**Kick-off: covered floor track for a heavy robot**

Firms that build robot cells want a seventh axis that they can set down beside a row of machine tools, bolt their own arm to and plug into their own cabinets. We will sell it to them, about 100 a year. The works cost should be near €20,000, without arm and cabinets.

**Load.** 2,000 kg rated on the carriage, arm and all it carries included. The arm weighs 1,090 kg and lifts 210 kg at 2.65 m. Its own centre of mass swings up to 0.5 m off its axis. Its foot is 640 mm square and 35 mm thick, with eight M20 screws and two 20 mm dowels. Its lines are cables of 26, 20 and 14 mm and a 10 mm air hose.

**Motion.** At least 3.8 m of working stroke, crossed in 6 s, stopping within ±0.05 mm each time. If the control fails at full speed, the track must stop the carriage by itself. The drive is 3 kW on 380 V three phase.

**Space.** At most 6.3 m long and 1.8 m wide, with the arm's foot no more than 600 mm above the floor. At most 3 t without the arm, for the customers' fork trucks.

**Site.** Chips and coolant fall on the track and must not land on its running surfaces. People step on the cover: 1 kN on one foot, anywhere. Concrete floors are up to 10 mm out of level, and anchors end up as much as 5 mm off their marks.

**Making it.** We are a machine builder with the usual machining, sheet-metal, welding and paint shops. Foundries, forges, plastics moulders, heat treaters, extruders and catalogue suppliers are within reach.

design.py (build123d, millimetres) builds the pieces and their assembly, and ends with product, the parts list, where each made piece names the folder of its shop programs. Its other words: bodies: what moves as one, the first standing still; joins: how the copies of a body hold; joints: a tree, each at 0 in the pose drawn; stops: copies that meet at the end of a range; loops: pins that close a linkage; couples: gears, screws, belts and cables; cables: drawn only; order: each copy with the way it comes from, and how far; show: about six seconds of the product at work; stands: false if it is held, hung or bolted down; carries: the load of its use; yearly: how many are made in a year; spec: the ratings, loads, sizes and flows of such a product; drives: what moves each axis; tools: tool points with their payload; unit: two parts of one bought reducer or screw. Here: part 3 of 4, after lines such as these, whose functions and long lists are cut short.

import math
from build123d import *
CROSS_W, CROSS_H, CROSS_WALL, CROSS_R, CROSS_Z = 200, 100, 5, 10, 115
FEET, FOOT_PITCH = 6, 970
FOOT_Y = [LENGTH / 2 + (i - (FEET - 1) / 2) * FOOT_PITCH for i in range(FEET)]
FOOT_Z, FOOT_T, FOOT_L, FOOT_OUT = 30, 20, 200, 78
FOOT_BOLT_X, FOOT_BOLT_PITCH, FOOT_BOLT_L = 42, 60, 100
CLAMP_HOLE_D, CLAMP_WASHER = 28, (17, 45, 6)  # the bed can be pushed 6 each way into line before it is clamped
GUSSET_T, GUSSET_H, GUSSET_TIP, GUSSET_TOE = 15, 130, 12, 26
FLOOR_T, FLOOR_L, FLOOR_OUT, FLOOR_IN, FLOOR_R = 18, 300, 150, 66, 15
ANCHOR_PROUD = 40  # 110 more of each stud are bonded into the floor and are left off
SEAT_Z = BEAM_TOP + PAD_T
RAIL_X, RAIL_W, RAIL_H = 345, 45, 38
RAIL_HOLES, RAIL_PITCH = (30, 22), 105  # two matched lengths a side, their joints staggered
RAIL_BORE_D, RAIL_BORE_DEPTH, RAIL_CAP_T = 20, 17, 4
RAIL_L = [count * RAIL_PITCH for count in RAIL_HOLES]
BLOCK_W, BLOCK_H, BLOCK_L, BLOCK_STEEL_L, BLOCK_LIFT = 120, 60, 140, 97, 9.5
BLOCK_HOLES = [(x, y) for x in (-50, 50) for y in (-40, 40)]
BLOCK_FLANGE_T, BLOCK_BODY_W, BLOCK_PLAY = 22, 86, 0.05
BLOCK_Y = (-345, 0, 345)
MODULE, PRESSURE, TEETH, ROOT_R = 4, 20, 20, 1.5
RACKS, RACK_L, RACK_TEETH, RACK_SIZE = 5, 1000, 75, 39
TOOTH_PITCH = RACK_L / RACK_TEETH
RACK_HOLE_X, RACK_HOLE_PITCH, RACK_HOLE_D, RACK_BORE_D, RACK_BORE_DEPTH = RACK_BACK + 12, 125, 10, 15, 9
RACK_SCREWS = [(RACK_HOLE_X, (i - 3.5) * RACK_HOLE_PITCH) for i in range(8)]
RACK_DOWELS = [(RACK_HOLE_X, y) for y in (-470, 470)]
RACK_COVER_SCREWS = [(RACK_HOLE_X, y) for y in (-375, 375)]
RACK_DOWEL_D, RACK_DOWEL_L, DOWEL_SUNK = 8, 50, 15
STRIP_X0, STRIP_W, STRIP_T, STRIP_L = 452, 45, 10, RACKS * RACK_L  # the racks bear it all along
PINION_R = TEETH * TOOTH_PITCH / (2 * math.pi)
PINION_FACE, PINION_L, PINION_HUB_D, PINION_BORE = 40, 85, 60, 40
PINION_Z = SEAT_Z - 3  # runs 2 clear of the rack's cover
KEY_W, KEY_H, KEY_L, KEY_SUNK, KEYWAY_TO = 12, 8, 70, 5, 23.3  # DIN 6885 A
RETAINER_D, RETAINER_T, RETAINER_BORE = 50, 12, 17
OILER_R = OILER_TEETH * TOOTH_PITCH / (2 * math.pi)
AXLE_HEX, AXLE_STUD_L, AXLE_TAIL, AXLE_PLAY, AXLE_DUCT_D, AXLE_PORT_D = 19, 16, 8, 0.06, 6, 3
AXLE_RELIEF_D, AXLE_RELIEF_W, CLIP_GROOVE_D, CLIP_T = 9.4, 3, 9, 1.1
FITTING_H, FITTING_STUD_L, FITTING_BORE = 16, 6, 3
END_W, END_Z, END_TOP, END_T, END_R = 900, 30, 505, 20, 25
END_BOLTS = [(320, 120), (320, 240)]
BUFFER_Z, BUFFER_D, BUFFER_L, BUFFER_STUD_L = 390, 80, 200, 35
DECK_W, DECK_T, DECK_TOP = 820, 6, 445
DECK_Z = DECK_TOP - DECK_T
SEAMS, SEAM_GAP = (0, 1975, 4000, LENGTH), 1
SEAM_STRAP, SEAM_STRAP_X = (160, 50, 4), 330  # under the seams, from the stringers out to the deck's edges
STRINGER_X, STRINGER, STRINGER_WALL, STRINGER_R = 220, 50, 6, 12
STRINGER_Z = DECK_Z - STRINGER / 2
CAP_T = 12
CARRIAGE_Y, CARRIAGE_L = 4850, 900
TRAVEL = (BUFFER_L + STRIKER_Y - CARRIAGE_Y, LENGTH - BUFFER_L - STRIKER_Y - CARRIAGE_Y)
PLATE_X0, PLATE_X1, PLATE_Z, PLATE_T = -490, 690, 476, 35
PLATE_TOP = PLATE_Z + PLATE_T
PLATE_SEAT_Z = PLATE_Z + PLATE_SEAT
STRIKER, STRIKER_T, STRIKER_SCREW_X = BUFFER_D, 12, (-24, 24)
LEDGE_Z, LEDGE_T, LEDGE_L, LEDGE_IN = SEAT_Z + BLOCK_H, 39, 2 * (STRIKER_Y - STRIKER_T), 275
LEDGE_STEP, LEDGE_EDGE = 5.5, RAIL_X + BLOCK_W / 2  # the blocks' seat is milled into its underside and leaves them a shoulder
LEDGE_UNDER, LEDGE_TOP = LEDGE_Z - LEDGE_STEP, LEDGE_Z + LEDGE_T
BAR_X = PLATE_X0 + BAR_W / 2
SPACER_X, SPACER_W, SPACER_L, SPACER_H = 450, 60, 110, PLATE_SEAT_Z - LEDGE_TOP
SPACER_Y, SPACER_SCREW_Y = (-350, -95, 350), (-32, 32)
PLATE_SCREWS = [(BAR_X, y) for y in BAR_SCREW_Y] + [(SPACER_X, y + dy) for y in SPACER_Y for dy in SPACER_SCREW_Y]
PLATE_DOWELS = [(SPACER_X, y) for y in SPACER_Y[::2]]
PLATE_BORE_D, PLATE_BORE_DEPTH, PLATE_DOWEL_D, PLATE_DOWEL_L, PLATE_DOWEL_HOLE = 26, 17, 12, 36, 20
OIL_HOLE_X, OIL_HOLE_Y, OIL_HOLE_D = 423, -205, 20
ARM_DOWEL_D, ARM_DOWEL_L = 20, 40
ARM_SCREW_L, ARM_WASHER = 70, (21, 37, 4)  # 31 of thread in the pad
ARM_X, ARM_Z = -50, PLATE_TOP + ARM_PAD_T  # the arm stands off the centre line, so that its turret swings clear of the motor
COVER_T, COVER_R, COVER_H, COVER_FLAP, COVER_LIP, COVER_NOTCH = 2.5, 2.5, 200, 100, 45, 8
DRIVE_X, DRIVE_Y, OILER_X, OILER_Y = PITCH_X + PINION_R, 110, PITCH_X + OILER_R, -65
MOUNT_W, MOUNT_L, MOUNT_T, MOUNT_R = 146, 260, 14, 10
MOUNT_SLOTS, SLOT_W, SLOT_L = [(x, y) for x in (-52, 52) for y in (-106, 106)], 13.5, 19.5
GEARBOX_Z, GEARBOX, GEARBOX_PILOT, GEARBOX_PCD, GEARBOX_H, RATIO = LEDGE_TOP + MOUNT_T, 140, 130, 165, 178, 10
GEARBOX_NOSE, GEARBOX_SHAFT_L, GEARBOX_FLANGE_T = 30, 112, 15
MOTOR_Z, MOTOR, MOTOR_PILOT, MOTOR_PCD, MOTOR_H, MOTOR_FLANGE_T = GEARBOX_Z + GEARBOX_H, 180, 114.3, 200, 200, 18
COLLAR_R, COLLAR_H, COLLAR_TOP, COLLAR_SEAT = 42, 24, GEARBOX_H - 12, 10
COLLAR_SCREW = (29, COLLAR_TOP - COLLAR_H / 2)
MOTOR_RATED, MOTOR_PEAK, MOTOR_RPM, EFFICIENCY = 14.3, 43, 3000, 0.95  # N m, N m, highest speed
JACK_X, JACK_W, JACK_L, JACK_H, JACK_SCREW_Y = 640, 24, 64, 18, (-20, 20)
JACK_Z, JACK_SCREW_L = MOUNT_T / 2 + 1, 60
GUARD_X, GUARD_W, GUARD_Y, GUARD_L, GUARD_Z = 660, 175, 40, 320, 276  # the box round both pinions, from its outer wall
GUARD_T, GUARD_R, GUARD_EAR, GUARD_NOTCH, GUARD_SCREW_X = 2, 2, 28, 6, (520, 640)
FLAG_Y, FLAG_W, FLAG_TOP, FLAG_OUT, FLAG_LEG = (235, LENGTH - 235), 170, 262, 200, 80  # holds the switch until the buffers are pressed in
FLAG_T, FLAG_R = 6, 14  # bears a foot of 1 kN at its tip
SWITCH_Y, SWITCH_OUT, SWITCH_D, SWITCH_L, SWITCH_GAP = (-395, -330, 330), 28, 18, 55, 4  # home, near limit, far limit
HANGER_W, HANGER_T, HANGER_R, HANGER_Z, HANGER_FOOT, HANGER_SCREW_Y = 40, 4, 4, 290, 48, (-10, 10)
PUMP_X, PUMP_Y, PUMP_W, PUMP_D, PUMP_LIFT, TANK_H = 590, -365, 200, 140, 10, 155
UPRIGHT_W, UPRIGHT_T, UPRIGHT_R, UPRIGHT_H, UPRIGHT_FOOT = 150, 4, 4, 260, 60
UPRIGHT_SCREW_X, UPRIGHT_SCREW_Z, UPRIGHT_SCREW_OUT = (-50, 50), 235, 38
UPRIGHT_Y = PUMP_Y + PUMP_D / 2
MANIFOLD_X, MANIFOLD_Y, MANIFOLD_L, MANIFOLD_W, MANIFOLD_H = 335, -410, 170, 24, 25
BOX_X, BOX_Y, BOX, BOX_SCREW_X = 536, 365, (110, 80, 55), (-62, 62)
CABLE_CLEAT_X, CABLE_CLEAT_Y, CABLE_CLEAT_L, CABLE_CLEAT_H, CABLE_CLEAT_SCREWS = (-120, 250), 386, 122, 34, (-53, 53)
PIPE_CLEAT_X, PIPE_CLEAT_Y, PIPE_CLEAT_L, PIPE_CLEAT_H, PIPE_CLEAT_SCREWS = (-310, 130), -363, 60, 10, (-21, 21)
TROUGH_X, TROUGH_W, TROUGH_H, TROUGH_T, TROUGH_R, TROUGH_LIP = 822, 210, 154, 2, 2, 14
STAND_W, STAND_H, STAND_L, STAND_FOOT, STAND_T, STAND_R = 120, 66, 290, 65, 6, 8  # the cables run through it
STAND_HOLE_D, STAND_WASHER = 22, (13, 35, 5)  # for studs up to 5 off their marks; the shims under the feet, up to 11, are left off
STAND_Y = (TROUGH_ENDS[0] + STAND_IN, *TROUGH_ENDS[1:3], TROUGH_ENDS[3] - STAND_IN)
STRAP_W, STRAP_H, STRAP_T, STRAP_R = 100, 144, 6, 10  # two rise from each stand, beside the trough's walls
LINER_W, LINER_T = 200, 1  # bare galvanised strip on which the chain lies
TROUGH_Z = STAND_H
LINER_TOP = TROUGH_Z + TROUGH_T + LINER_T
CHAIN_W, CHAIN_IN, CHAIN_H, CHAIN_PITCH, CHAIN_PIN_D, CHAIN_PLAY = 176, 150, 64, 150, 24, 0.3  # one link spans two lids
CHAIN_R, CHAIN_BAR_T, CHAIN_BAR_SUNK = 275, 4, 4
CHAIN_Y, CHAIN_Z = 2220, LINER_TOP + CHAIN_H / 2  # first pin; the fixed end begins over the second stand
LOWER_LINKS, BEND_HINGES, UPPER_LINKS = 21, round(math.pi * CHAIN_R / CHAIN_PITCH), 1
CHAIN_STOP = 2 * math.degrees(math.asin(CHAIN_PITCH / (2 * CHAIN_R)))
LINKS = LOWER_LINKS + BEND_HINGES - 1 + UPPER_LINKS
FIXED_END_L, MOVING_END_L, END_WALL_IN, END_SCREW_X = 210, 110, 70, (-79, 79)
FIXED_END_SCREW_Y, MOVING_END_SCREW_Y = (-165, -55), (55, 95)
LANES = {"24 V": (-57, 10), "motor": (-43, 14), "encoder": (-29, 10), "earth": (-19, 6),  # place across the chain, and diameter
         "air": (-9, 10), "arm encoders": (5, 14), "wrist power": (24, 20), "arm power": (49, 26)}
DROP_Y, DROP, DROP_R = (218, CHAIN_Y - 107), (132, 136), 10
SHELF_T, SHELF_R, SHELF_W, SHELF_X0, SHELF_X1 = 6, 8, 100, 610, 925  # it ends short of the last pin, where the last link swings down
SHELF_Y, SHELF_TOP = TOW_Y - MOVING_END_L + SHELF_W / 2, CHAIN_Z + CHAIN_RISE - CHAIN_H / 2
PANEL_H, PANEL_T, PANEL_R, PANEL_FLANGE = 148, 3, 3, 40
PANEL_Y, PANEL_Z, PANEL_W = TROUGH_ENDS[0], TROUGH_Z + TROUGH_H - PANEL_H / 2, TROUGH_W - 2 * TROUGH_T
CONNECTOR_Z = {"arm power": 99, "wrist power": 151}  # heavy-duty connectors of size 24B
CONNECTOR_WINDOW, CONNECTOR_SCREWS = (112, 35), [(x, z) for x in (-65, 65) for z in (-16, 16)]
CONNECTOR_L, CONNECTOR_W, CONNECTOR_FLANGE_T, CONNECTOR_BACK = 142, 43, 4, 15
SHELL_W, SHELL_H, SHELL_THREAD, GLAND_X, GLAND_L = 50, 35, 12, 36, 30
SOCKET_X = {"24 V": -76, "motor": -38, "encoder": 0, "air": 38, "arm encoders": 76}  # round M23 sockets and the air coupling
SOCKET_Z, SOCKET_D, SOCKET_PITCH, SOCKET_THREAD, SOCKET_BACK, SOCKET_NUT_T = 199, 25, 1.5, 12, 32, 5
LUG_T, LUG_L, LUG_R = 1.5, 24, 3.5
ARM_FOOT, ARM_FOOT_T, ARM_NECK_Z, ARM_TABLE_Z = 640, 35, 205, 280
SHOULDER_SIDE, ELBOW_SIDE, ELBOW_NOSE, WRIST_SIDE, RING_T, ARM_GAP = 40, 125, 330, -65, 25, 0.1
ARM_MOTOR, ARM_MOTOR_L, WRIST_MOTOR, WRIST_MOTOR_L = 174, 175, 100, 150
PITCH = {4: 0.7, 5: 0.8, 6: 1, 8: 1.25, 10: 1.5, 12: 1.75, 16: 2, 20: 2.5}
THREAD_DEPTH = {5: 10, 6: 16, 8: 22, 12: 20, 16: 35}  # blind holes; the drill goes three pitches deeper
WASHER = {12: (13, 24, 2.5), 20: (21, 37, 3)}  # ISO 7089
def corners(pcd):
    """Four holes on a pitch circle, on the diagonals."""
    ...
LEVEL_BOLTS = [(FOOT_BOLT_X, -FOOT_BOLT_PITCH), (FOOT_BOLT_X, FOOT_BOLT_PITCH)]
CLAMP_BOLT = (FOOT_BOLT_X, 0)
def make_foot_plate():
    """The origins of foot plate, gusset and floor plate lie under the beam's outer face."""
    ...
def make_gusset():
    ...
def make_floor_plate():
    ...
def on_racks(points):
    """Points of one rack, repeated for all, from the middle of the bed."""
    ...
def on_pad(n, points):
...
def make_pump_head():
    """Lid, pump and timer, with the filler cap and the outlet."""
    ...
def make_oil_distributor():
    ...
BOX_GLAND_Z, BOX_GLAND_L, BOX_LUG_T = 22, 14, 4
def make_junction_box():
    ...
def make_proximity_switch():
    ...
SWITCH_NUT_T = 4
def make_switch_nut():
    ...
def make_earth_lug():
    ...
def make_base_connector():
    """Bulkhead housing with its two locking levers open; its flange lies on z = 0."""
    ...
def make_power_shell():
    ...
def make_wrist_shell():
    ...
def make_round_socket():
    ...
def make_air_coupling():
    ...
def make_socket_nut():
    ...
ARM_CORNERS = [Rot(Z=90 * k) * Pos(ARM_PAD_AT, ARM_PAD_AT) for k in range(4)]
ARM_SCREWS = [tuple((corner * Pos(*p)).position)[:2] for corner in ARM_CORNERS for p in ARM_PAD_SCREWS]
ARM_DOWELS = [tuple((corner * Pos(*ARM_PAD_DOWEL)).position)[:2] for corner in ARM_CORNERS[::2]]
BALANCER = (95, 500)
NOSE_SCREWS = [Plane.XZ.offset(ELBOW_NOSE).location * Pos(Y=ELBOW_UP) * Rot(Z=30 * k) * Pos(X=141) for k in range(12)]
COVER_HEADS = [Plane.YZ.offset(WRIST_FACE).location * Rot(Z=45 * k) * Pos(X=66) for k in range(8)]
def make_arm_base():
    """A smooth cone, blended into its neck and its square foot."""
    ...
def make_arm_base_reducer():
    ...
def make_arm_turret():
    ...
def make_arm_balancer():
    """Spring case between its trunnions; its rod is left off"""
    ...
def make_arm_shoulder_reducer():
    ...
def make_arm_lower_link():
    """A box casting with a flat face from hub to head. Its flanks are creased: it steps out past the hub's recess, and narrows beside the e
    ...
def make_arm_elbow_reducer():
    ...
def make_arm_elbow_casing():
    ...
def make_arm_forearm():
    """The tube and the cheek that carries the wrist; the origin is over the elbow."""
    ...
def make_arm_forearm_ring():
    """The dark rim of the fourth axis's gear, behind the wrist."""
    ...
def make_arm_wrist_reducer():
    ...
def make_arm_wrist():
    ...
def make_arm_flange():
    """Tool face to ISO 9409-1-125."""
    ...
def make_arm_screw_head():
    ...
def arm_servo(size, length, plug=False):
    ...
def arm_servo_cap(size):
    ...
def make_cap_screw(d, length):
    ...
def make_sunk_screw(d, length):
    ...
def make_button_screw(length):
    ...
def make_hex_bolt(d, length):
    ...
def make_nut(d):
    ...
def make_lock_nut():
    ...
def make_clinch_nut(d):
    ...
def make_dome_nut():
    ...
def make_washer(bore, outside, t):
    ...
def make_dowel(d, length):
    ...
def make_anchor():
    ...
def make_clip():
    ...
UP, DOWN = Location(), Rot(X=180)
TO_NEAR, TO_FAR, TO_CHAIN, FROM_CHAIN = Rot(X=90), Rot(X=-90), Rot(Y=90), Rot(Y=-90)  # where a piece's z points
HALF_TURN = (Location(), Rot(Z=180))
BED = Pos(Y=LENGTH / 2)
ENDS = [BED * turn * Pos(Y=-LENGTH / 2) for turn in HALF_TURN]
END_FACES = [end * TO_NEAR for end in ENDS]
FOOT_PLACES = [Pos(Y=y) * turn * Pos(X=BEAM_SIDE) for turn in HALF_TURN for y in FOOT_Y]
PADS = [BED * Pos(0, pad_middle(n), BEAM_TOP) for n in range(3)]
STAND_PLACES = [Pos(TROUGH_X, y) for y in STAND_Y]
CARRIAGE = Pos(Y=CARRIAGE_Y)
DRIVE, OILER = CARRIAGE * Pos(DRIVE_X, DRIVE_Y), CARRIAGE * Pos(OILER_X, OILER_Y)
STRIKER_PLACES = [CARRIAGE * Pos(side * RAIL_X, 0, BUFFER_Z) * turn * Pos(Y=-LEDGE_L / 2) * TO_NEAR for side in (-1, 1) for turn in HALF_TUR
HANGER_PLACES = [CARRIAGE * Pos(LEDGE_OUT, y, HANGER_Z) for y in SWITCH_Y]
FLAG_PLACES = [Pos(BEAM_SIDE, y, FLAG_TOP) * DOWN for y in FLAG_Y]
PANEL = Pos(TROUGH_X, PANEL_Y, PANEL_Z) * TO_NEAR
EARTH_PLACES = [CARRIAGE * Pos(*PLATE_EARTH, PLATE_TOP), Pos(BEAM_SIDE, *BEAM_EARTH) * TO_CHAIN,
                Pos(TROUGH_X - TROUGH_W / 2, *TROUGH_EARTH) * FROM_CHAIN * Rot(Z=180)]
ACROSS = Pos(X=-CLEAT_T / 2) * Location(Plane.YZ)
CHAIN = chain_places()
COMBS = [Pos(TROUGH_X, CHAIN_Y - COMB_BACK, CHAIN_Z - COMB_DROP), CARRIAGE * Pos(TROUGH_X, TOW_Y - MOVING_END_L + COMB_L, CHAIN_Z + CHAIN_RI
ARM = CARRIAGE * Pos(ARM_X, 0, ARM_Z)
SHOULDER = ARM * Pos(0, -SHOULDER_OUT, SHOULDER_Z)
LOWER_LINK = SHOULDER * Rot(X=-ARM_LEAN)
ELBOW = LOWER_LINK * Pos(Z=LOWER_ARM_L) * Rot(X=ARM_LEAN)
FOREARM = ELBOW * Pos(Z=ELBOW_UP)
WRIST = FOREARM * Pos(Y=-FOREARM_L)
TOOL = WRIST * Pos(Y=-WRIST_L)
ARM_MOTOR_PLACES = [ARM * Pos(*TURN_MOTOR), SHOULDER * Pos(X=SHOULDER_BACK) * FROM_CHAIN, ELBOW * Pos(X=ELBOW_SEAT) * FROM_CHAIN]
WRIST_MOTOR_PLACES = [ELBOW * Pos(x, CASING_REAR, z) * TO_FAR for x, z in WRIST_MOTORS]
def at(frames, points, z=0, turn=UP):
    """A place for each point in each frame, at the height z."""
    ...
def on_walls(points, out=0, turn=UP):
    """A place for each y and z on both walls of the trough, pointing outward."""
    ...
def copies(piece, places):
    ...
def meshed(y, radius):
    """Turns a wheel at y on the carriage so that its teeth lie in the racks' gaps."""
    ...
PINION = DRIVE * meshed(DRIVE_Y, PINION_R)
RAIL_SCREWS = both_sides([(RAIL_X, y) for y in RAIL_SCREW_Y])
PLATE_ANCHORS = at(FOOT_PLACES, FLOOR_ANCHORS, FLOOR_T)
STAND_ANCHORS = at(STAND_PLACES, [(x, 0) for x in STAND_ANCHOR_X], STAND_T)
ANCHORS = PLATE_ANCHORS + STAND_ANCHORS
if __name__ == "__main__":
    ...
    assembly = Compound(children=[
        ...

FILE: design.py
        *copies(make_foot_plate(), at(FOOT_PLACES, [(0, 0)], FOOT_Z)),  # Foot plate
        *copies(make_gusset(), at(FOOT_PLACES, [(0, -FOOT_L / 2), (0, FOOT_L / 2 + GUSSET_T)], FOOT_Z, TO_NEAR)),  # Gusset
        *copies(make_end_rail_pad(), [PADS[0], PADS[2]]),  # End rail pad
        PADS[1] * make_rail_pad(),  # Rail pad-1
        PADS[0] * make_near_rack_pad(),  # Near rack pad-1
        PADS[1] * make_rack_pad(),  # Rack pad-1
        PADS[2] * make_far_rack_pad(),  # Far rack pad-1
        *copies(make_deck_post(), [Pos(Y=y) * turn * Pos(STRINGER_X, 0, CROSS_Z + CROSS_H) for turn in HALF_TURN for y in FOOT_Y]),  # Deck post
        *copies(make_stringer(), at(BED, both_sides([(STRINGER_X, 0)]), STRINGER_Z)),  # Stringer
        *copies(make_stringer_cap(), [end * Pos(side * STRINGER_X, CAP_T, STRINGER_Z) * TO_NEAR for end in ENDS for side in (1, -1)]),  # Stringer cap
        *copies(make_floor_plate(), FOOT_PLACES),  # Floor plate
        *copies(make_anchor(), [place * Pos(Z=-place.position.Z) for place in ANCHORS]),  # Anchor
        *copies(make_washer(*WASHER[12]), PLATE_ANCHORS),  # Anchor washer
        *copies(make_washer(*STAND_WASHER), STAND_ANCHORS),  # Stand washer
        *copies(make_nut(12), [place * Pos(Z=WASHER[12][2]) for place in PLATE_ANCHORS] + [place * Pos(Z=STAND_WASHER[2]) for place in STAND_ANCHORS]),  # Anchor nut
        *copies(make_hex_bolt(16, FOOT_BOLT_L), at(FOOT_PLACES, LEVEL_BOLTS, FLOOR_T + FOOT_BOLT_L)),  # Levelling bolt
        *copies(make_nut(16), at(FOOT_PLACES, LEVEL_BOLTS, FOOT_Z + FOOT_T)),  # Levelling nut
        *copies(make_hex_bolt(16, FOOT_BOLT_L), at(FOOT_PLACES, [CLAMP_BOLT], 1 + FOOT_BOLT_L)),  # Foot clamp bolt
        *copies(make_washer(*CLAMP_WASHER), at(FOOT_PLACES, [CLAMP_BOLT], FOOT_Z + FOOT_T)),  # Foot clamp washer
        *copies(make_nut(16), at(FOOT_PLACES, [CLAMP_BOLT], FOOT_Z + FOOT_T + CLAMP_WASHER[2])),  # Foot clamp nut
        *copies(make_rail(), at([BED * turn for turn in HALF_TURN], [(RAIL_X, -RAIL_L[1] / 2)], SEAT_Z)),  # Rail
        *copies(make_short_rail(), at([BED * turn for turn in HALF_TURN], [(RAIL_X, RAIL_L[0] / 2)], SEAT_Z)),  # Short rail
        *copies(make_cap_screw(12, 35), at(BED, RAIL_SCREWS, SEAT_Z + RAIL_H - RAIL_BORE_DEPTH)),  # Rail screw
        *copies(make_rail_cap(), at(BED, RAIL_SCREWS, SEAT_Z + RAIL_H)),  # Rail cap
        *copies(make_rack(), at(BED, on_racks([(0, 0)]), SEAT_Z + RACK_SIZE / 2)),  # Rack
        *copies(make_cap_screw(8, 45), at(BED, on_racks(RACK_SCREWS), SEAT_Z + RACK_SIZE - RACK_BORE_DEPTH)),  # Rack screw
        *copies(make_rack_dowel(), at(BED, on_racks(RACK_DOWELS), SEAT_Z - DOWEL_SUNK)),  # Rack dowel
        BED * Pos(Z=SEAT_Z + RACK_SIZE) * make_rack_cover(),  # Rack cover-1
        *copies(make_sunk_screw(5, 16), at(BED, on_racks(RACK_COVER_SCREWS), SEAT_Z + RACK_SIZE + STRIP_T)),  # Rack cover screw
        *copies(make_limit_flag(), FLAG_PLACES),  # Limit flag
        *copies(make_cap_screw(8, 16), [place * Pos(FLAG_T, y, z) * TO_CHAIN for place in FLAG_PLACES for y, z in FLAG_HOLES]),  # Flag screw
        *copies(make_end_plate(), END_FACES),  # End plate
        *copies(make_washer(*WASHER[20]), at(END_FACES, both_sides(END_BOLTS), END_T)),  # End washer
        *copies(make_cap_screw(20, 45), at(END_FACES, both_sides(END_BOLTS), END_T + WASHER[20][2])),  # End screw
        *copies(make_sunk_screw(10, 35), at(END_FACES, both_sides([(STRINGER_X, STRINGER_Z)]), END_T)),  # Stringer screw
        *copies(make_buffer(), at(END_FACES, both_sides([(RAIL_X, BUFFER_Z)]), 0, DOWN)),  # Buffer
        *copies(make_washer(*WASHER[12]), at(END_FACES, both_sides([(RAIL_X, BUFFER_Z)]), END_T)),  # Buffer washer
        *copies(make_dome_nut(), at(END_FACES, both_sides([(RAIL_X, BUFFER_Z)]), END_T + WASHER[12][2])),  # Buffer nut
        Pos(0, deck_middle(0), DECK_Z) * make_near_deck(),  # Near deck-1
        Pos(0, deck_middle(1), DECK_Z) * make_middle_deck(),  # Middle deck-1
        Pos(0, deck_middle(2), DECK_Z) * make_far_deck(),  # Far deck-1
        *copies(make_button_screw(12), at(BED, [(side * STRINGER_X, y) for _, y in STRINGER_HOLES for side in (1, -1)], DECK_TOP)),  # Deck screw
        *copies(make_seam_strap(), at(UP, both_sides([(SEAM_STRAP_X, y) for y in SEAMS[1:3]]), DECK_Z)),  # Seam strap
        *copies(make_button_screw(10), at(UP, SEAM_SCREWS, DECK_TOP)),  # Seam screw
        *copies(make_trough_stand(), at(STAND_PLACES, [(0, 0)], STAND_H, DOWN)),  # Trough stand
        Pos(TROUGH_X, trough_middle(0), TROUGH_Z) * make_near_trough(),  # Near trough-1
        Pos(TROUGH_X, trough_middle(1), TROUGH_Z) * make_middle_trough(),  # Middle trough-1
        Pos(TROUGH_X, trough_middle(2), TROUGH_Z) * make_far_trough(),  # Far trough-1
        Pos(TROUGH_X, trough_middle(0), LINER_TOP - LINER_T) * make_near_liner(),  # Near liner-1
        Pos(TROUGH_X, trough_middle(1), LINER_TOP - LINER_T) * make_middle_liner(),  # Middle liner-1
        Pos(TROUGH_X, trough_middle(2), LINER_TOP - LINER_T) * make_far_liner(),  # Far liner-1

        *copies(make_edge_trim(), [Pos(TROUGH_X, y, TROUGH_Z) for y in DROP_Y]),  # Edge trim
        *copies(make_button_screw(10), at(Pos(X=TROUGH_X), TROUGH_SCREWS, LINER_TOP)),  # Trough screw
        *copies(make_trough_strap(), [stand * turn * Pos(TROUGH_W / 2, 0, STAND_H) * Location(Plane.YZ) for stand in STAND_PLACES for turn in HALF_TURN]),  # Trough strap
        *copies(make_button_screw(16), on_walls(STRAP_SCREWS, -TROUGH_T, DOWN)),  # Strap screw
        *copies(make_nut(6), on_walls(STRAP_SCREWS, STRAP_T)),  # Strap nut
        PANEL * Rot(Y=180) * make_connector_bracket(),  # Connector bracket-1
        *copies(make_clinch_nut(6), on_walls(PANEL_SCREWS, -TROUGH_T - PANEL_T, DOWN)),  # Connector bracket nut
        *copies(make_button_screw(16), on_walls(PANEL_SCREWS, STRAP_T)),  # Connector bracket screw
        *copies(make_base_connector(), at(PANEL, CONNECTORS)),  # Base connector
        PANEL * Pos(*CONNECTORS[0], -PANEL_T) * make_power_shell(),  # Power shell-1
        PANEL * Pos(*CONNECTORS[1], -PANEL_T) * make_wrist_shell(),  # Wrist shell-1
        *copies(make_cap_screw(4, 16), at(PANEL, CONNECTOR_HOLES, CONNECTOR_FLANGE_T)),  # Connector screw
        PANEL * Pos(*SOCKETS["motor"]) * make_round_socket(),  # Motor socket-1
        *copies(make_round_socket(), at(PANEL, [SOCKETS[line] for line in ("24 V", "encoder", "arm encoders")])),  # Signal socket
        PANEL * Pos(*SOCKETS["air"]) * make_air_coupling(),  # Air coupling-1
        *copies(make_socket_nut(), at(PANEL, SOCKETS.values(), -PANEL_T, DOWN)),  # Socket nut
        *copies(make_earth_lug(), EARTH_PLACES),  # Earth lug
        *copies(make_cap_screw(6, 12), at(EARTH_PLACES, [(0, 0)], LUG_T)),  # Earth screw
        EARTH_PLACES[2] * Pos(Z=-TROUGH_T) * DOWN * make_clinch_nut(6),  # Earth nut-1
        Pos(TROUGH_X, CHAIN_Y, CHAIN_Z) * make_chain_fixed_end(),  # Chain fixed end-1
        *copies(make_cap_screw(6, 16), at(Pos(X=TROUGH_X), FIXED_END_SCREWS, TROUGH_Z, DOWN)),  # Fixed end screw
        *copies(make_chain_link(), CHAIN[:-1]),  # Chain link
        CHAIN[-1] * make_chain_moving_end(),  # Chain moving end-1
        *copies(make_chain_end_pin(), [CHAIN[-1] * turn for turn in HALF_TURN]),  # Chain end pin
        *copies(make_cable_tie_plate(), COMBS),  # Cable tie plate
        *copies(make_cap_screw(6, 20), at(CARRIAGE * Pos(Y=SHELF_Y), SHELF_CHAIN_SCREWS, SHELF_TOP - SHELF_T, DOWN)),  # Moving end screw
        *copies(make_guide_block(), [CARRIAGE * Pos(side * RAIL_X, y, SEAT_Z) * HALF_TURN[y < OIL_HOLE_Y] for side in (-1, 1) for y in BLOCK_Y]),  # Guide block
        CARRIAGE * Pos(Z=LEDGE_Z) * make_plain_ledge(),  # Plain ledge-1
        CARRIAGE * Pos(BAR_X, 0, PLATE_SEAT_Z) * make_side_bar(),  # Side bar-1
        CARRIAGE * Pos(Z=LEDGE_Z) * make_drive_ledge(),  # Drive ledge-1
        *copies(make_spacer_block(), at(CARRIAGE, [(SPACER_X, y) for y in SPACER_Y], PLATE_SEAT_Z)),  # Spacer block
        *copies(make_cap_screw(12, 55), at(CARRIAGE, both_sides(LEDGE_SCREWS), LEDGE_TOP)),  # Block screw
        *copies(make_striker(), STRIKER_PLACES),  # Striker
        *copies(make_sunk_screw(8, 30), at(STRIKER_PLACES, STRIKER_HOLES, STRIKER_T)),  # Striker screw
        OILER * Pos(Z=LEDGE_UNDER) * make_oiler_axle(),  # Oiler axle-1
        OILER * Pos(Z=LEDGE_TOP) * make_oiler_fitting(),  # Oiler fitting-1
        OILER * meshed(OILER_Y, OILER_R) * Pos(Z=PINION_Z) * make_oiling_pinion(),  # Oiling pinion-1
        OILER * Pos(Z=LEDGE_UNDER + AXLE_WASHER) * make_washer(*WASHER[12]),  # Oiler washer-1
        OILER * Pos(Z=LEDGE_UNDER + AXLE_WASHER - CLIP_T) * make_clip(),  # Oiler clip-1
        *copies(make_switch_bracket(), HANGER_PLACES),  # Switch bracket
        *copies(make_cap_screw(6, 16), [place * Pos(HANGER_T, y, z) * TO_CHAIN for place in HANGER_PLACES for y, z in HANGER_HOLES[1]]),  # Switch bracket screw
        *copies(make_proximity_switch(), at(HANGER_PLACES, HANGER_HOLES[0], FLAG_TOP + SWITCH_GAP - HANGER_Z)),  # Proximity switch
        *copies(make_switch_nut(), [place for z in (HANGER_T, -SWITCH_NUT_T) for place in at(HANGER_PLACES, HANGER_HOLES[0], z)]),  # Switch nut
        DRIVE * Pos(Z=LEDGE_TOP) * make_drive_plate(),  # Drive plate-1
        *copies(make_washer(*WASHER[12]), at(DRIVE, MOUNT_SLOTS, GEARBOX_Z)),  # Drive plate washer
        *copies(make_cap_screw(12, 40), at(DRIVE, MOUNT_SLOTS, GEARBOX_Z + WASHER[12][2])),  # Drive plate screw
        CARRIAGE * Pos(JACK_X, DRIVE_Y, LEDGE_TOP) * make_jack_block(),  # Jack block-1
        *copies(make_cap_screw(8, 35), at(CARRIAGE, JACK_SCREWS, LEDGE_TOP + JACK_H)),  # Jack block screw
        DRIVE * Pos(MOUNT_W / 2 + JACK_SCREW_L, 0, LEDGE_TOP + JACK_Z) * TO_CHAIN * make_hex_bolt(8, JACK_SCREW_L),  # Jack screw-1
        CARRIAGE * Pos(JACK_X + JACK_W / 2, DRIVE_Y, LEDGE_TOP + JACK_Z) * TO_CHAIN * make_nut(8),  # Jack nut-1
        CARRIAGE * Pos(GUARD_X, GUARD_Y, GUARD_Z) * Rot(Z=90) * make_pinion_guard(),  # Pinion guard-1
        *copies(make_cap_screw(6, 12), at(CARRIAGE, GUARD_SCREWS, LEDGE_UNDER - GUARD_T, DOWN)),  # Guard screw
        DRIVE * Pos(Z=GEARBOX_Z) * make_gearbox_case(),  # Gearbox case-1
        PINION * Pos(Z=GEARBOX_Z) * make_gearbox_output(),  # Gearbox output-1
        DRIVE * Pos(Z=GEARBOX_Z) * make_gearbox_input(),  # Gearbox input-1
        DRIVE * Pos(COLLAR_SCREW[0], -COLLAR_SEAT, GEARBOX_Z + COLLAR_SCREW[1]) * TO_NEAR * make_cap_screw(8, 30),  # Collar screw-1
        *copies(make_cap_screw(10, 45), at(DRIVE, corners(GEARBOX_PCD), LEDGE_TOP, DOWN)),  # Gearbox screw
        *copies(make_lock_nut(), at(DRIVE, corners(GEARBOX_PCD), GEARBOX_Z + GEARBOX_FLANGE_T)),  # Gearbox nut
        PINION * Pos(PINION_BORE / 2 - KEY_SUNK, 0, GEARBOX_Z + KEY_Z) * make_pinion_key(),  # Pinion key-1
        PINION * Pos(Z=PINION_Z) * make_pinion(),  # Pinion-1
        PINION * Pos(Z=PINION_Z) * DOWN * make_pinion_retainer(),  # Pinion retainer-1
        PINION * Pos(Z=PINION_Z - RETAINER_T) * DOWN * make_hex_bolt(16, 40),  # Pinion screw-1
        DRIVE * Pos(Z=MOTOR_Z) * make_motor_stator(),  # Motor stator-1
        DRIVE * Pos(Z=MOTOR_Z) * make_motor_rotor(),  # Motor rotor-1
        DRIVE * Pos(Z=MOTOR_Z + MOTOR_H) * make_motor_encoder(),  # Motor encoder-1
        *copies(make_cap_screw(12, 35), at(DRIVE, corners(MOTOR_PCD), MOTOR_Z + MOTOR_FLANGE_T)),  # Motor screw
        CARRIAGE * Pos(Z=PLATE_Z) * make_top_plate(),  # Top plate-1
        CARRIAGE * Pos(*PLATE_DOWELS[0], PLATE_SEAT_Z - PLATE_DOWEL_L / 2) * make_dowel(PLATE_DOWEL_D, PLATE_DOWEL_L),  # Plate dowel-1
        CARRIAGE * Pos(*PLATE_DOWELS[1], PLATE_SEAT_Z - PLATE_DOWEL_L / 2) * make_plate_pin(),  # Plate pin-1
        *copies(make_cap_screw(16, 45), at(CARRIAGE, PLATE_SCREWS, PLATE_TOP - PLATE_BORE_DEPTH)),  # Plate screw
        *copies(make_arm_pad(), [CARRIAGE * Pos(ARM_X, 0, PLATE_TOP) * corner for corner in ARM_CORNERS]),  # Arm pad
        Location(Plane((PLATE_X1, CARRIAGE_Y, PLATE_Z - COVER_H), (0, -1, 0), (-1, 0, 0))) * make_drive_cover(),  # Drive cover-1
        *copies(make_clinch_nut(6), at(CARRIAGE, COVER_SCREWS, PLATE_Z - COVER_T, DOWN)),  # Cover nut
        *copies(make_cap_screw(6, 45), at(CARRIAGE, COVER_SCREWS, PLATE_TOP)),  # Cover screw
        *copies(make_cable_cleat(), at(CARRIAGE, [(x, CABLE_CLEAT_Y) for x in CABLE_CLEAT_X], PLATE_TOP, ACROSS)),  # Cable cleat
        *copies(make_cap_screw(6, 45), at(CARRIAGE, CABLE_CLEAT_HOLES, PLATE_TOP + CABLE_CLEAT_H)),  # Cable cleat screw
        *copies(make_pipe_cleat(), at(CARRIAGE, [(x, PIPE_CLEAT_Y) for x in PIPE_CLEAT_X], PLATE_TOP, ACROSS)),  # Pipe cleat
        *copies(make_cap_screw(6, 20), at(CARRIAGE, PIPE_CLEAT_HOLES, PLATE_TOP + PIPE_CLEAT_H)),  # Pipe cleat screw
        CARRIAGE * Pos(0, SHELF_Y, PLATE_TOP) * make_chain_shelf(),  # Chain shelf-1
        *copies(make_cap_screw(8, 20), at(CARRIAGE, SHELF_FOOT_SCREWS, PLATE_TOP + SHELF_T)),  # Shelf screw
        CARRIAGE * Pos(PUMP_X, UPRIGHT_Y, PLATE_TOP) * Rot(Z=90) * make_pump_bracket(),  # Pump bracket-1
        *copies(make_cap_screw(8, 20), at(CARRIAGE, UPRIGHT_FOOT_SCREWS, PLATE_TOP + UPRIGHT_T)),  # Pump bracket screw
        CARRIAGE * Pos(PUMP_X, PUMP_Y, PLATE_TOP + PUMP_LIFT) * make_oil_tank(),  # Oil tank-1
        CARRIAGE * Pos(PUMP_X, PUMP_Y, PLATE_TOP + PUMP_LIFT + TANK_H) * make_pump_head(),  # Pump head-1
        *copies(make_cap_screw(8, 20), at(CARRIAGE, [(PUMP_X + x, UPRIGHT_Y + UPRIGHT_T) for x in UPRIGHT_SCREW_X], PLATE_TOP + UPRIGHT_SCREW_Z, TO_FAR)),  # Pump screw
        CARRIAGE * Pos(MANIFOLD_X, MANIFOLD_Y, PLATE_TOP) * make_oil_distributor(),  # Oil distributor-1
        *copies(make_cap_screw(6, 35), at(CARRIAGE, MANIFOLD_SCREWS, PLATE_TOP + MANIFOLD_H)),  # Distributor screw
        CARRIAGE * Pos(BOX_X, BOX_Y, PLATE_TOP) * make_junction_box(),  # Junction box-1
        *copies(make_cap_screw(6, 16), at(CARRIAGE, BOX_SCREWS, PLATE_TOP + BOX_LUG_T)),  # Box screw
        *copies(make_dowel(ARM_DOWEL_D, ARM_DOWEL_L), at(ARM, ARM_DOWELS, -ARM_DOWEL_L / 2)),  # Arm dowel
        *copies(make_washer(*ARM_WASHER), at(ARM, ARM_SCREWS, ARM_FOOT_T)),  # Arm washer
        *copies(make_cap_screw(20, ARM_SCREW_L), at(ARM, ARM_SCREWS, ARM_FOOT_T + ARM_WASHER[2])),  # Arm screw
        ARM * make_arm_base(),  # Arm base-1
        ARM * make_arm_base_reducer(),  # Arm base reducer-1
        ARM * make_arm_turret(),  # Arm turret-1
        ARM * Pos(BALANCER[0], 0, BALANCER[1]) * make_arm_balancer(),  # Arm balancer-1
        SHOULDER * Pos(X=SHOULDER_SIDE) * make_arm_shoulder_reducer(),  # Arm shoulder reducer-1
        LOWER_LINK * make_arm_lower_link(),  # Arm lower link-1
        ELBOW * Pos(X=ELBOW_SIDE) * make_arm_elbow_reducer(),  # Arm elbow reducer-1
        ELBOW * make_arm_elbow_casing(),  # Arm elbow casing-1
        FOREARM * make_arm_forearm(),  # Arm forearm-1
        FOREARM * make_arm_forearm_ring(),  # Arm forearm ring-1
        WRIST * Pos(X=WRIST_SIDE - RING_T) * make_arm_wrist_reducer(),  # Arm wrist reducer-1
        WRIST * make_arm_wrist(),  # Arm wrist-1
        TOOL * make_arm_flange(),  # Arm flange-1
        *copies(make_arm_screw_head(), [ELBOW * place for place in NOSE_SCREWS] + [WRIST * place for place in COVER_HEADS]),  # Arm screw head
        *copies(arm_servo(ARM_MOTOR, ARM_MOTOR_L, plug=True), ARM_MOTOR_PLACES),  # Arm motor
        *copies(arm_servo_cap(ARM_MOTOR), at(ARM_MOTOR_PLACES, [(0, 0)], ARM_MOTOR_L)),  # Arm motor encoder
        *copies(arm_servo(WRIST_MOTOR, WRIST_MOTOR_L), WRIST_MOTOR_PLACES),  # Wrist motor
        *copies(arm_servo_cap(WRIST_MOTOR), at(WRIST_MOTOR_PLACES, [(0, 0)], WRIST_MOTOR_L)),  # Wrist motor encoder
    ])


# The product

STEEL, GREY, PALE, WHITE, YELLOW = "mild steel S235", "#7b8494 paint", "#90949c paint", "#e2e1da paint", "#e6b800 paint"
STRUCTURAL, BLACK, RED, OILY = "structural steel S355", "#18181a paint", "#b81c28 plastic", "#55502e paint"


def made(name, material=STEEL, finish=GREY, **more):
    return {name: {"folder": name.lower().replace(" ", "_"), "material": material, "finish": finish, **more}}


def standard(size, finish, *names):
    return {name: {"bought": size, "finish": finish} for name in names}


def unit(bought, material, finish, grams, **more):
    return {"bought": bought, "material": material, "finish": finish, "grams": grams, **more}


def arm_part(finish, grams):
    return unit("six-axis robot arm with its servo motors, 210 kg payload", "cast iron", finish, grams)


def thread(d, start, end, male=False, pitch=None):
    return {"male": male, "d": d, "pitch": pitch or PITCH[d], "from": start, "to": end}


def upright_threads(d, points, z0, z1):
    return [thread(d, [x, y, z0], [x, y, z1]) for x, y in points]


def named(piece, last, first=1):
    return [f"{piece}-{k}" for k in range(first, last + 1)]


def point(place):
    return list(place.position)


def put(names, way=None, travel=150):
    return {"put": names, "from": way, "travel": travel} if way else {"put": names}


ABOVE, BELOW, NEAR, FAR, CHAIN_SIDE, PLAIN_SIDE = [0, 0, 1], [0, 0, -1], [0, -1, 0], [0, 1, 0], [1, 0, 0], [-1, 0, 0]
DARK, BRIGHT, GALVANISED = "blackened steel", "zinc steel", "galvanised steel DX51D"
GEARBOX_NAME = "planetary gearbox size 140, ratio 10, 3 arcmin"
MOTOR_NAME = "AC servo motor 380 V 3 kW 14.3 N m, flange 180, with 24 V brake and absolute encoder"
PUMP_NAME = "electric oil pump 24 V 20 W with timer and 4 l tank"
CHAIN_NAME = f"enclosed cable chain 48 x 150, pitch {CHAIN_PITCH}, bend radius {CHAIN_R}, with strain-relief ends, the moving one pivoting"
RAIL_NAME = "profile rail size 45 x {}, matched for butting"
SOCKET_THREADS = [thread(SOCKET_D, [0, 0, 0], [0, 0, -SOCKET_THREAD], True, SOCKET_PITCH)]

pieces = {
    **made("Plain beam", STRUCTURAL), **made("Drive beam", STRUCTURAL), **made("Beam flange", STRUCTURAL), **made("Cross member", STRUCTURAL),
    **made("Foot plate", STRUCTURAL, threads=upright_threads(16, LEVEL_BOLTS, FOOT_T, 0)), **made("Gusset", STRUCTURAL),
    **made("End rail pad", STRUCTURAL, OILY), **made("Rail pad", STRUCTURAL, OILY),
    **made("Near rack pad", STRUCTURAL, OILY), **made("Rack pad", STRUCTURAL, OILY), **made("Far rack pad", STRUCTURAL, OILY),
    **made("Deck post"), **made("Stringer"), **made("Stringer cap"), **made("End plate", STRUCTURAL),
    **made("Floor plate", finish="#77736e paint", threads=upright_threads(16, [CLAMP_BOLT], FLOOR_T, 0)),
    **made("Near deck", finish=WHITE), **made("Middle deck", finish=WHITE), **made("Far deck", finish=WHITE),
    **made("Seam strap"), **made("Rack cover"), **made("Limit flag", STRUCTURAL),
    **made("Trough stand", finish=PALE), **made("Trough strap", finish=PALE),
    **made("Near trough"), **made("Middle trough"), **made("Far trough"), **made("Connector bracket", finish=BRIGHT),
    **made("Near liner", GALVANISED, BRIGHT), **made("Middle liner", GALVANISED, BRIGHT), **made("Far liner", GALVANISED, BRIGHT),
    **made("Plain ledge"), **made("Side bar"), **made("Spacer block"), **made("Top plate"), **made("Arm pad", STRUCTURAL),
    **made("Drive ledge", threads=upright_threads(12, [(OILER_X, OILER_Y)], -LEDGE_STEP, THREAD_DEPTH[12] - LEDGE_STEP)),
    **made("Cable cleat", "aluminium 6061-T6", "aluminium"), **made("Pipe cleat", "aluminium 6061-T6", "aluminium"),
    **made("Striker", finish=DARK), **made("Drive plate", finish=DARK), **made("Jack block", finish=DARK),
    **made("Pinion retainer", "steel C45", DARK),
    **made("Oiler axle", "free-cutting steel 11SMnPb30", DARK, threads=[thread(12, [0, 0, AXLE_RELIEF_W], [0, 0, AXLE_STUD_L], True)]),
    **made("Switch bracket", STRUCTURAL, BRIGHT), **made("Pinion guard"), **made("Drive cover"), **made("Chain shelf"), **made("Pump bracket"),
    **standard("ISO7089 M12", BRIGHT, "Anchor washer", "Buffer washer", "Oiler washer", "Drive plate washer"),
    **standard("ISO4032 M12", BRIGHT, "Anchor nut"),
    **standard("ISO4017 M16x100", DARK, "Levelling bolt", "Foot clamp bolt"),
    **standard("ISO4032 M16", DARK, "Levelling nut", "Foot clamp nut"),
    **standard("ISO7089 M20", DARK, "End washer"),
    **standard("DIN1587 M12", "chrome", "Buffer nut"),
    **standard("ISO2338 12x36", "steel", "Plate dowel"),
    **standard("ISO2338 20x40", "steel", "Arm dowel"),
    **standard("ISO4762 M4x16", BRIGHT, "Connector screw"),
    **standard("ISO4762 M6x12", DARK, "Guard screw"),
    **standard("ISO4762 M6x12", BRIGHT, "Earth screw"),
    **standard("ISO4762 M6x16", DARK, "Fixed end screw", "Switch bracket screw", "Box screw"),
    **standard("ISO4762 M6x20", DARK, "Moving end screw", "Pipe cleat screw"),
    **standard("ISO4762 M6x35", DARK, "Distributor screw"),
    **standard("ISO4762 M6x45", DARK, "Cover screw", "Cable cleat screw"),
    **standard("ISO4762 M8x16", DARK, "Flag screw"),
    **standard("ISO4762 M8x20", DARK, "Shelf screw", "Pump bracket screw", "Pump screw"),
    **standard("ISO4762 M8x30", DARK, "Collar screw"),
    **standard("ISO4762 M8x35", DARK, "Jack block screw"),
    **standard("ISO4762 M8x45", DARK, "Rack screw"),
    **standard("ISO4762 M10x45", DARK, "Gearbox screw"),
    **standard("ISO7040 M10", BRIGHT, "Gearbox nut"),
    **standard("ISO4762 M12x35", DARK, "Rail screw", "Motor screw"),
    **standard("ISO4762 M12x40", DARK, "Drive plate screw"),
    **standard("ISO4762 M12x55", DARK, "Block screw"),
    **standard("ISO4017 M16x40", DARK, "Pinion screw"),
    **standard("ISO4762 M16x45", DARK, "Plate screw"),
    **standard("ISO4762 M20x45", DARK, "End screw"),
    **standard("ISO4762 M20x70", DARK, "Arm screw"),
    **standard("ISO10642 M5x16", DARK, "Rack cover screw"),
    **standard("ISO10642 M8x30", DARK, "Striker screw"),
    **standard("ISO10642 M10x35", DARK, "Stringer screw"),
    **standard("ISO7380 M6x12", DARK, "Deck screw"),
    **standard("ISO7380 M6x10", DARK, "Seam screw"),
    **standard("ISO7380 M6x10", BRIGHT, "Trough screw"),
    **standard("ISO7380 M6x16", BRIGHT, "Strap screw", "Connector bracket screw"),
    **standard("ISO4032 M6", BRIGHT, "Strap nut"),
    **standard("CLINCH M6", BRIGHT, "Cover nut", "Earth nut", "Connector bracket nut"),
    **standard("ISO4017 M8x60", DARK, "Jack screw"),
    **standard("ISO4032 M8", DARK, "Jack nut"),
    **standard("DIN6799 9", DARK, "Oiler clip"),
    "Anchor": unit("bonded anchor stud M12", "steel", BRIGHT, 35, threads=[thread(12, [0, 0, 0], [0, 0, ANCHOR_PROUD], True)]),
    "Foot clamp washer": unit("heavy washer DIN 6340, 17 x 45 x 6", "hardened steel", DARK, 64),
    "Stand washer": unit("heavy washer DIN 6340, 13 x 35 x 5", "hardened steel", DARK, 32),
    "Arm washer": unit("hardened washer EN 14399-6, 21 x 37 x 4", "hardened steel", DARK, 23),
    "Rack dowel": unit("dowel pin with puller thread ISO 8735 8 x 50", "hardened steel", "steel", 18),
    "Plate pin": unit("flattened dowel pin 12 m6 x 36, hardened and ground", "hardened steel", "steel", 26),
    "Rail": unit(RAIL_NAME.format(RAIL_L[0]), "hardened steel", "steel", 32800),
    "Short rail": unit(RAIL_NAME.format(RAIL_L[1]), "hardened steel", "steel", 24000),
    "Rail cap": unit("bolt-hole cap 20 x 4 for size 45 rails", "brass", "brass", 10),
    "Rack": unit("helical rack module 4 x 1000, right hand, hardened and ground, quality 6", "hardened steel", "steel", 10400,
                 threads=upright_threads(5, RACK_COVER_SCREWS, RACK_SIZE / 2, RACK_SIZE / 2 - THREAD_DEPTH[5])),
    "Pinion": unit("helical pinion module 4, 20 teeth, left hand, bore 40 with keyway, hardened and ground, quality 6", "hardened steel", "steel", 1900),
    "Guide block": unit("flanged ball guide block size 45, preloaded, with wipers", "hardened steel", "steel", 2790,
                        threads=upright_threads(12, BLOCK_HOLES, BLOCK_H, BLOCK_H - BLOCK_FLANGE_T)),
    "Buffer": unit("cellular polyurethane buffer 80 x 200 with M12 stud, 2.4 kJ at 150 stroke", "polyurethane", RED, 830,
                   threads=[thread(12, [0, 0, 0], [0, 0, -BUFFER_STUD_L], True)]),
    "Oiling pinion": unit("lubricating pinion module 4, 17 teeth, left hand", "polyurethane", "#8a3324 plastic", 60),
    "Oiler fitting": unit("straight compression fitting M6 for 4 mm tube", "brass", "brass", 10, threads=[thread(6, [0, 0, 0], [0, 0, -FITTING_STUD_L], True)]),
    "Earth lug": unit("ring cable lug 6 mm2, M6", "copper", "tin", 4),
    "Edge trim": unit("rubber edge trim for 3 mm sheet", "rubber", "black rubber", 18),
    "Pinion key": unit("parallel key DIN 6885 A 12x8x70", "steel C45", "steel", 50),
    "Gearbox case": unit(GEARBOX_NAME, "steel", "#3a3d42 paint", 11500, threads=upright_threads(12, corners(MOTOR_PCD), GEARBOX_H, GEARBOX_H - 24)),
    "Gearbox output": unit(GEARBOX_NAME, "steel", "steel", 4700, threads=upright_threads(16, [(0, 0)], -GEARBOX_SHAFT_L, 36 - GEARBOX_SHAFT_L)),
    "Gearbox input": unit(GEARBOX_NAME, "steel", "steel", 1600, threads=[thread(8, *([COLLAR_SCREW[0], y, COLLAR_SCREW[1]] for y in (1, 26)))]),
    "Motor stator": unit(MOTOR_NAME, "steel", BLACK, 15500),
    "Motor rotor": unit(MOTOR_NAME, "steel", "steel", 7500),
    "Motor encoder": unit(MOTOR_NAME, "PBT", RED, 600),
    "Oil tank": unit(PUMP_NAME, "PC", "#34332e plastic", 500),
    "Pump head": unit(PUMP_NAME, "ABS", "#b9bec6 plastic", 2900,
                      threads=[thread(8, [x, PUMP_D / 2, PUMP_SCREW_Z], [x, PUMP_D / 2 - THREAD_DEPTH[8], PUMP_SCREW_Z]) for x in UPRIGHT_SCREW_X]),
    "Oil distributor": unit("oil distributor with 7 metering valves", "brass", "brass", 700),
    "Junction box": unit("junction box IP67 with terminals and 5 glands", "PC", "#4a4d52 plastic", 250),
    "Proximity switch": unit("inductive proximity switch M18 x 1, 24 V, 8 mm", "brass", "nickel", 70,
                             threads=[thread(SWITCH_D, [0, 0, 0], [0, 0, SWITCH_L], True, 1)]),
    "Switch nut": unit("thin nut M18 x 1", "brass", "nickel", 8, threads=[thread(SWITCH_D, [0, 0, 0], [0, 0, SWITCH_NUT_T], pitch=1)]),
    "Base connector": unit("modular heavy-duty socket size 24B, 690 V, with 70 A or 16 A modules, keyed, with two levers", "aluminium", "#8c9094 paint", 420),
    **{name: unit(f"back shell size 24B, IP65, with an M40 gland for {LANES[line][1]} mm cable and a smaller one for earth wires", "aluminium", "#8c9094 paint", 380,
                  threads=upright_threads(4, CONNECTOR_SCREWS, 0, -SHELL_THREAD)) for name, line in (("Power shell", "arm power"), ("Wrist shell", "wrist power"))},
    "Motor socket": unit("M23 power socket, 8 poles, 630 V 30 A, keyed, with gland", "brass", "nickel", 110, threads=SOCKET_THREADS),
    "Signal socket": unit("M23 signal socket, 19 poles, keyed, with gland", "brass", "nickel", 100, threads=SOCKET_THREADS),

    "Air coupling": unit("bulkhead quick coupling for 10 mm air hose, 16 bar", "brass", "nickel", 130, threads=SOCKET_THREADS),
    "Socket nut": unit("lock nut M25 x 1.5", "brass", "nickel", 12, threads=[thread(SOCKET_D, [0, 0, 0], [0, 0, SOCKET_NUT_T], pitch=SOCKET_PITCH)]),
    "Chain link": unit(CHAIN_NAME, "PA6-GF30", "#1c1b1e plastic", 490),
    "Chain fixed end": unit(CHAIN_NAME, "PA6-GF30", "#1c1b1e plastic", 680,
                            threads=upright_threads(6, [(x, y) for x in END_SCREW_X for y in FIXED_END_SCREW_Y], -CHAIN_H / 2, THREAD_DEPTH[6] - CHAIN_H / 2)),
    "Chain moving end": unit(CHAIN_NAME, "PA6-GF30", "#1c1b1e plastic", 440,
                             threads=upright_threads(6, [(x, y) for x in END_SCREW_X for y in MOVING_END_SCREW_Y], CHAIN_H / 2, CHAIN_H / 2 - THREAD_DEPTH[6])),
    "Chain end pin": unit(CHAIN_NAME, "PA6-GF30", "#1c1b1e plastic", 8),
    "Cable tie plate": unit(CHAIN_NAME, "PA6-GF30", "#1c1b1e plastic", 20),
    "Arm base": arm_part("#353633 paint", 130000), "Arm base reducer": arm_part(BLACK, 95000),
    "Arm turret": arm_part(YELLOW, 245000), "Arm balancer": arm_part(YELLOW, 75000),
    "Arm shoulder reducer": arm_part(BLACK, 23000), "Arm lower link": arm_part(YELLOW, 140000),
    "Arm elbow reducer": arm_part(BLACK, 16000), "Arm elbow casing": arm_part(YELLOW, 120000),
    "Arm forearm": arm_part(YELLOW, 53000), "Arm forearm ring": arm_part(BLACK, 7000), "Arm wrist reducer": arm_part(BLACK, 12000),
    "Arm wrist": arm_part(YELLOW, 25000), "Arm flange": arm_part(BLACK, 13000), "Arm screw head": arm_part(BLACK, 20),
    "Arm motor": arm_part(BLACK, 29000), "Arm motor encoder": arm_part(RED, 600),
    "Wrist motor": arm_part(BLACK, 10500), "Wrist motor encoder": arm_part(RED, 400),
}

bodies = {
    "frame": [],
    "carriage": [
        *named("Guide block", 6), "Plain ledge-1", "Side bar-1", "Drive ledge-1", *named("Spacer block", 3), *named("Block screw", 24),
        *named("Striker", 4), *named("Striker screw", 8), "Oiler axle-1", "Oiler fitting-1", "Oiler washer-1", "Oiler clip-1", *named("Switch bracket", 3),
        *named("Switch bracket screw", 6), *named("Proximity switch", 3), *named("Switch nut", 6), "Drive plate-1",
        *named("Drive plate washer", 4), *named("Drive plate screw", 4), "Jack block-1", *named("Jack block screw", 2), "Jack screw-1",
        "Jack nut-1", "Pinion guard-1", *named("Guard screw", 4),
        "Gearbox case-1", *named("Gearbox screw", 4), *named("Gearbox nut", 4), "Motor stator-1", "Motor encoder-1", *named("Motor screw", 4),
        "Top plate-1", "Plate dowel-1", "Plate pin-1", *named("Plate screw", len(PLATE_SCREWS)), *named("Arm pad", 4),
        *named("Cable cleat", 2), *named("Cable cleat screw", 4), *named("Pipe cleat", 2), *named("Pipe cleat screw", 4), "Earth lug-1", "Earth screw-1",
        "Drive cover-1", *named("Cover nut", 3), *named("Cover screw", 3), "Chain shelf-1", *named("Shelf screw", 4), "Chain moving end-1", "Cable tie plate-2",
        *named("Chain end pin", 2), *named("Moving end screw", 4), "Pump bracket-1", *named("Pump bracket screw", 2), "Oil tank-1", "Pump head-1", *named("Pump screw", 2),
        "Oil distributor-1", *named("Distributor screw", 2), "Junction box-1", *named("Box screw", 2), *named("Arm dowel", 2),
        *named("Arm washer", 8), *named("Arm screw", 8), "Arm base-1", "Arm base reducer-1"],
    "pinion": ["Pinion-1", "Gearbox output-1", "Pinion key-1", "Pinion retainer-1", "Pinion screw-1"],
    "rotor": ["Motor rotor-1", "Gearbox input-1", "Collar screw-1"],
    "oiler": ["Oiling pinion-1"],
    "turret": ["Arm turret-1", "Arm balancer-1", "Arm shoulder reducer-1", *named("Arm motor", 2), *named("Arm motor encoder", 2)],
    "lower arm": ["Arm lower link-1"],
    "elbow": ["Arm elbow casing-1", "Arm elbow reducer-1", "Arm motor-3", "Arm motor encoder-3", *named("Wrist motor", 3), *named("Wrist motor encoder", 3),
              *named("Arm screw head", len(NOSE_SCREWS))],
    "forearm": ["Arm forearm-1", "Arm forearm ring-1", "Arm wrist reducer-1"],
    "wrist": ["Arm wrist-1", *named("Arm screw head", len(NOSE_SCREWS + COVER_HEADS), len(NOSE_SCREWS) + 1)],
    "flange": ["Arm flange-1"],
    **{f"link {k}": [f"Chain link-{k}"] for k in range(1, LINKS + 1)},
}
ARM_COPIES = ["Arm base-1", "Arm base reducer-1"] + [name for body in ("turret", "lower arm", "elbow", "forearm", "wrist", "flange") for name in bodies[body]]

# All welds are MIG fillets. Bed, carriage sides and top plate go out to be stress-relieved; only then are their seats milled,
# from 3 to 12 of stock, and drilled. The bed's seats and shoulders are finished by grinding, end to end in one setting.
# Screws are of class 10.9 and go in with threadlocker. The pinion's is tightened to 70 N m only, for its retainer's sake.
BEAMS = ("Drive beam-1", "Plain beam-1")
RACK_PADS, RAIL_PADS = ["Near rack pad-1", "Rack pad-1", "Far rack pad-1"], ["End rail pad-1", "Rail pad-1", "End rail pad-2"]
welds = [(pad, beam) for pads, beam in zip((RACK_PADS, RAIL_PADS), BEAMS) for pad in pads] + [("Plain ledge-1", "Side bar-1")]
welds += [(f"Beam flange-{k + 1}", BEAMS[k // 2]) for k in range(4)]
welds += [(member, beam) for member in named("Cross member", FEET) for beam in BEAMS]
welds += [(f"Gusset-{k + 1}", other) for k in range(4 * FEET) for other in (BEAMS[k // (2 * FEET)], f"Foot plate-{k // 2 + 1}")]
welds += [(f"Deck post-{k + 1}", other) for k in range(2 * FEET) for other in (f"Cross member-{k % FEET + 1}", f"Stringer-{k // FEET + 1}")]
welds += [(f"Stringer cap-{k + 1}", f"Stringer-{n}") for k, n in enumerate((1, 2, 2, 1))]
welds += [(spacer, "Drive ledge-1") for spacer in named("Spacer block", 3)] + [(pad, "Top plate-1") for pad in named("Arm pad", 4)]
welds += [(f"Trough strap-{k + 1}", f"Trough stand-{k // 2 + 1}") for k in range(2 * len(STAND_Y))]
presses = list(zip(named("Rack dowel", 2 * RACKS), [pad for n, pad in enumerate(RACK_PADS) for _ in on_pad(n, on_racks(RACK_DOWELS))]))
CAPPED = ["Rail-1"] * RAIL_HOLES[0] + ["Short rail-1"] * RAIL_HOLES[1] + ["Short rail-2"] * RAIL_HOLES[1] + ["Rail-2"] * RAIL_HOLES[0]
presses += list(zip(named("Rail cap", len(RAIL_SCREWS)), CAPPED))
presses += [("Plate dowel-1", "Spacer block-1"), ("Plate pin-1", "Spacer block-3"), ("Pinion-1", "Gearbox output-1")]
presses += [("Arm dowel-1", "Arm pad-1"), ("Arm dowel-2", "Arm pad-3")]
presses += [(nut, "Drive cover-1") for nut in named("Cover nut", 3)] + [("Earth nut-1", "Middle trough-1")]
presses += [(nut, "Connector bracket-1") for nut in named("Connector bracket nut", 2 * len(PANEL_SCREWS))]
joins = [[*pair, "weld"] for pair in welds] + [[*pair, "press"] for pair in presses]
joins += [["Gearbox input-1", "Motor rotor-1", "clamp"], ["Edge trim-1", "Near trough-1", "snap"], ["Edge trim-2", "Middle trough-1", "snap"]]


def hinge(name, on, moves, place, axis, **more):
    return {"name": name, "type": "hinge", "on": on, "moves": moves, "at": point(place), "axis": axis, **more}


joints = [
    {"name": "track", "type": "slide", "on": "frame", "moves": "carriage", "at": [RAIL_X, CARRIAGE_Y, SEAT_Z + RAIL_H / 2], "axis": FAR, "range": list(TRAVEL)},
    hinge("pinion", "carriage", "pinion", DRIVE * Pos(Z=GEARBOX_Z), ABOVE),
    hinge("rotor", "carriage", "rotor", DRIVE * Pos(Z=MOTOR_Z), ABOVE),
    hinge("oiler", "carriage", "oiler", OILER * Pos(Z=PINION_Z + PINION_FACE / 2), ABOVE),
    hinge("arm 1", "carriage", "turret", ARM * Pos(Z=ARM_TABLE_Z), ABOVE, range=[-185, 185]),
    hinge("arm 2", "turret", "lower arm", SHOULDER * Pos(X=SHOULDER_SIDE + RING_T), CHAIN_SIDE, range=[0, 136]),
    hinge("arm 3", "lower arm", "elbow", ELBOW * Pos(X=ELBOW_SIDE + RING_T), CHAIN_SIDE, range=[-176, 0]),
    hinge("arm 4", "elbow", "forearm", FOREARM * Pos(Y=-ELBOW_NOSE), NEAR, range=[-360, 360]),
    hinge("arm 5", "forearm", "wrist", WRIST * Pos(X=WRIST_SIDE), CHAIN_SIDE, range=[-125, 125]),
    hinge("arm 6", "wrist", "flange", TOOL * Pos(Y=70), NEAR, range=[-360, 360]),
    *[hinge(f"chain {k + 1}", f"link {k}" if k else "frame", f"link {k + 1}", CHAIN[k], CHAIN_SIDE, range=[-angle, CHAIN_STOP - angle], limp=True)
      for k, angle in enumerate(chain_angles(LOWER_LINKS))],
]

THRUST = RATIO * EFFICIENCY * 1000 / PINION_R  # newtons at the rack for each N m of the motor
drives = [
    {"joint": "track", "by": ["Motor stator-1", "Motor rotor-1"], "rated": round(MOTOR_RATED * THRUST), "peak": round(MOTOR_PEAK * THRUST),
     "speed": round(MOTOR_RPM / 60 / RATIO * TEETH * TOOTH_PITCH), "brake": True},
    # The arm's own servos and gears drive it from inside; each pair named here is the two sides of a joint
    *[{"joint": f"arm {k + 1}", "by": [fixed, moving], "rated": rated, "peak": 2.5 * rated, "speed": speed, "brake": True}
      for k, (fixed, moving, rated, speed) in enumerate([
          ("Arm base reducer-1", "Arm turret-1", 4900, 120), ("Arm shoulder reducer-1", "Arm lower link-1", 9000, 105),
          ("Arm lower link-1", "Arm elbow reducer-1", 4900, 110), ("Arm elbow casing-1", "Arm forearm-1", 1360, 140),
          ("Arm wrist reducer-1", "Arm wrist-1", 1360, 140), ("Arm wrist-1", "Arm flange-1", 735, 220)])],
]


def on_carriage(*points):
    """Cable points from x, y and z on the carriage, each with its direction."""
    return [["carriage", [x, CARRIAGE_Y + y, z], list(way)] for x, y, z, way in points]


def on_body(body, place, way):
    return [body, point(place), list((place * Pos(*way)).position - place.position)]


def on_frame(*points):
    """Cable points from x across the trough, y and z, each with its direction."""
    return [["frame", [TROUGH_X + x, y, z], list(way)] for x, y, z, way in points]


def ogee(start, end):
    """Two equal arcs between two points in the trough, both of which head along y."""
    chord = (Vector(end) - Vector(start)).normalized()
    return on_frame((*start, FAR), (*(Vector(start) + Vector(end)) / 2, chord * 2 * chord.Y - Vector(FAR)), (*end, FAR))


GLAND_Y, SOCKET_Y = PANEL_Y + PANEL_T + SHELL_H + GLAND_L, PANEL_Y + SOCKET_BACK
DOWN_Y, DOWN_R, RISE_L = DROP_Y[0] + 12, 60, 170
# In the bend the lines follow the circle through the pins, so far outside the middle of each link
CHAIN_LAY = [-CHAIN_PITCH / 2 * math.tan(math.radians(angle / 4)) for angle in map(max, chain_angles(LOWER_LINKS), chain_angles(LOWER_LINKS - 1))]


def earth_start(x, lane):
    """From its hole in the lower shell's small gland down to the floor, ahead of the other lines."""
    x, z = x - GLAND_X, CONNECTOR_Z["arm power"]
    return on_frame((x, GLAND_Y, z, FAR)) + ogee((x, GLAND_Y + 20, z), (lane, DOWN_Y, LANES["earth"][1] / 2))


def from_panel(line):
    """From its socket, down through the trough's near slot, to its lane on the floor."""
    lane, d = LANES[line]
    if line == "earth":
        return earth_start(7, lane)
    x, y, z = (SOCKET_X[line], SOCKET_Y, SOCKET_Z) if line in SOCKET_X else (GLAND_X, GLAND_Y, CONNECTOR_Z[line])
    in_shell = [] if line in SOCKET_X else on_frame((x, PANEL_Y + CONNECTOR_BACK, z, FAR))
    if line == "arm power":
        return in_shell + ogee((x, y + 10, z), (lane, y + 10 + RISE_L, d / 2))
    return in_shell + ogee((x, y, z), (lane, DOWN_Y - DOWN_R, z)) + on_frame(
        (lane, DOWN_Y, z - DOWN_R, BELOW), (lane, DOWN_Y, d / 2 + DOWN_R, BELOW), (lane, DOWN_Y + DOWN_R, d / 2, FAR))
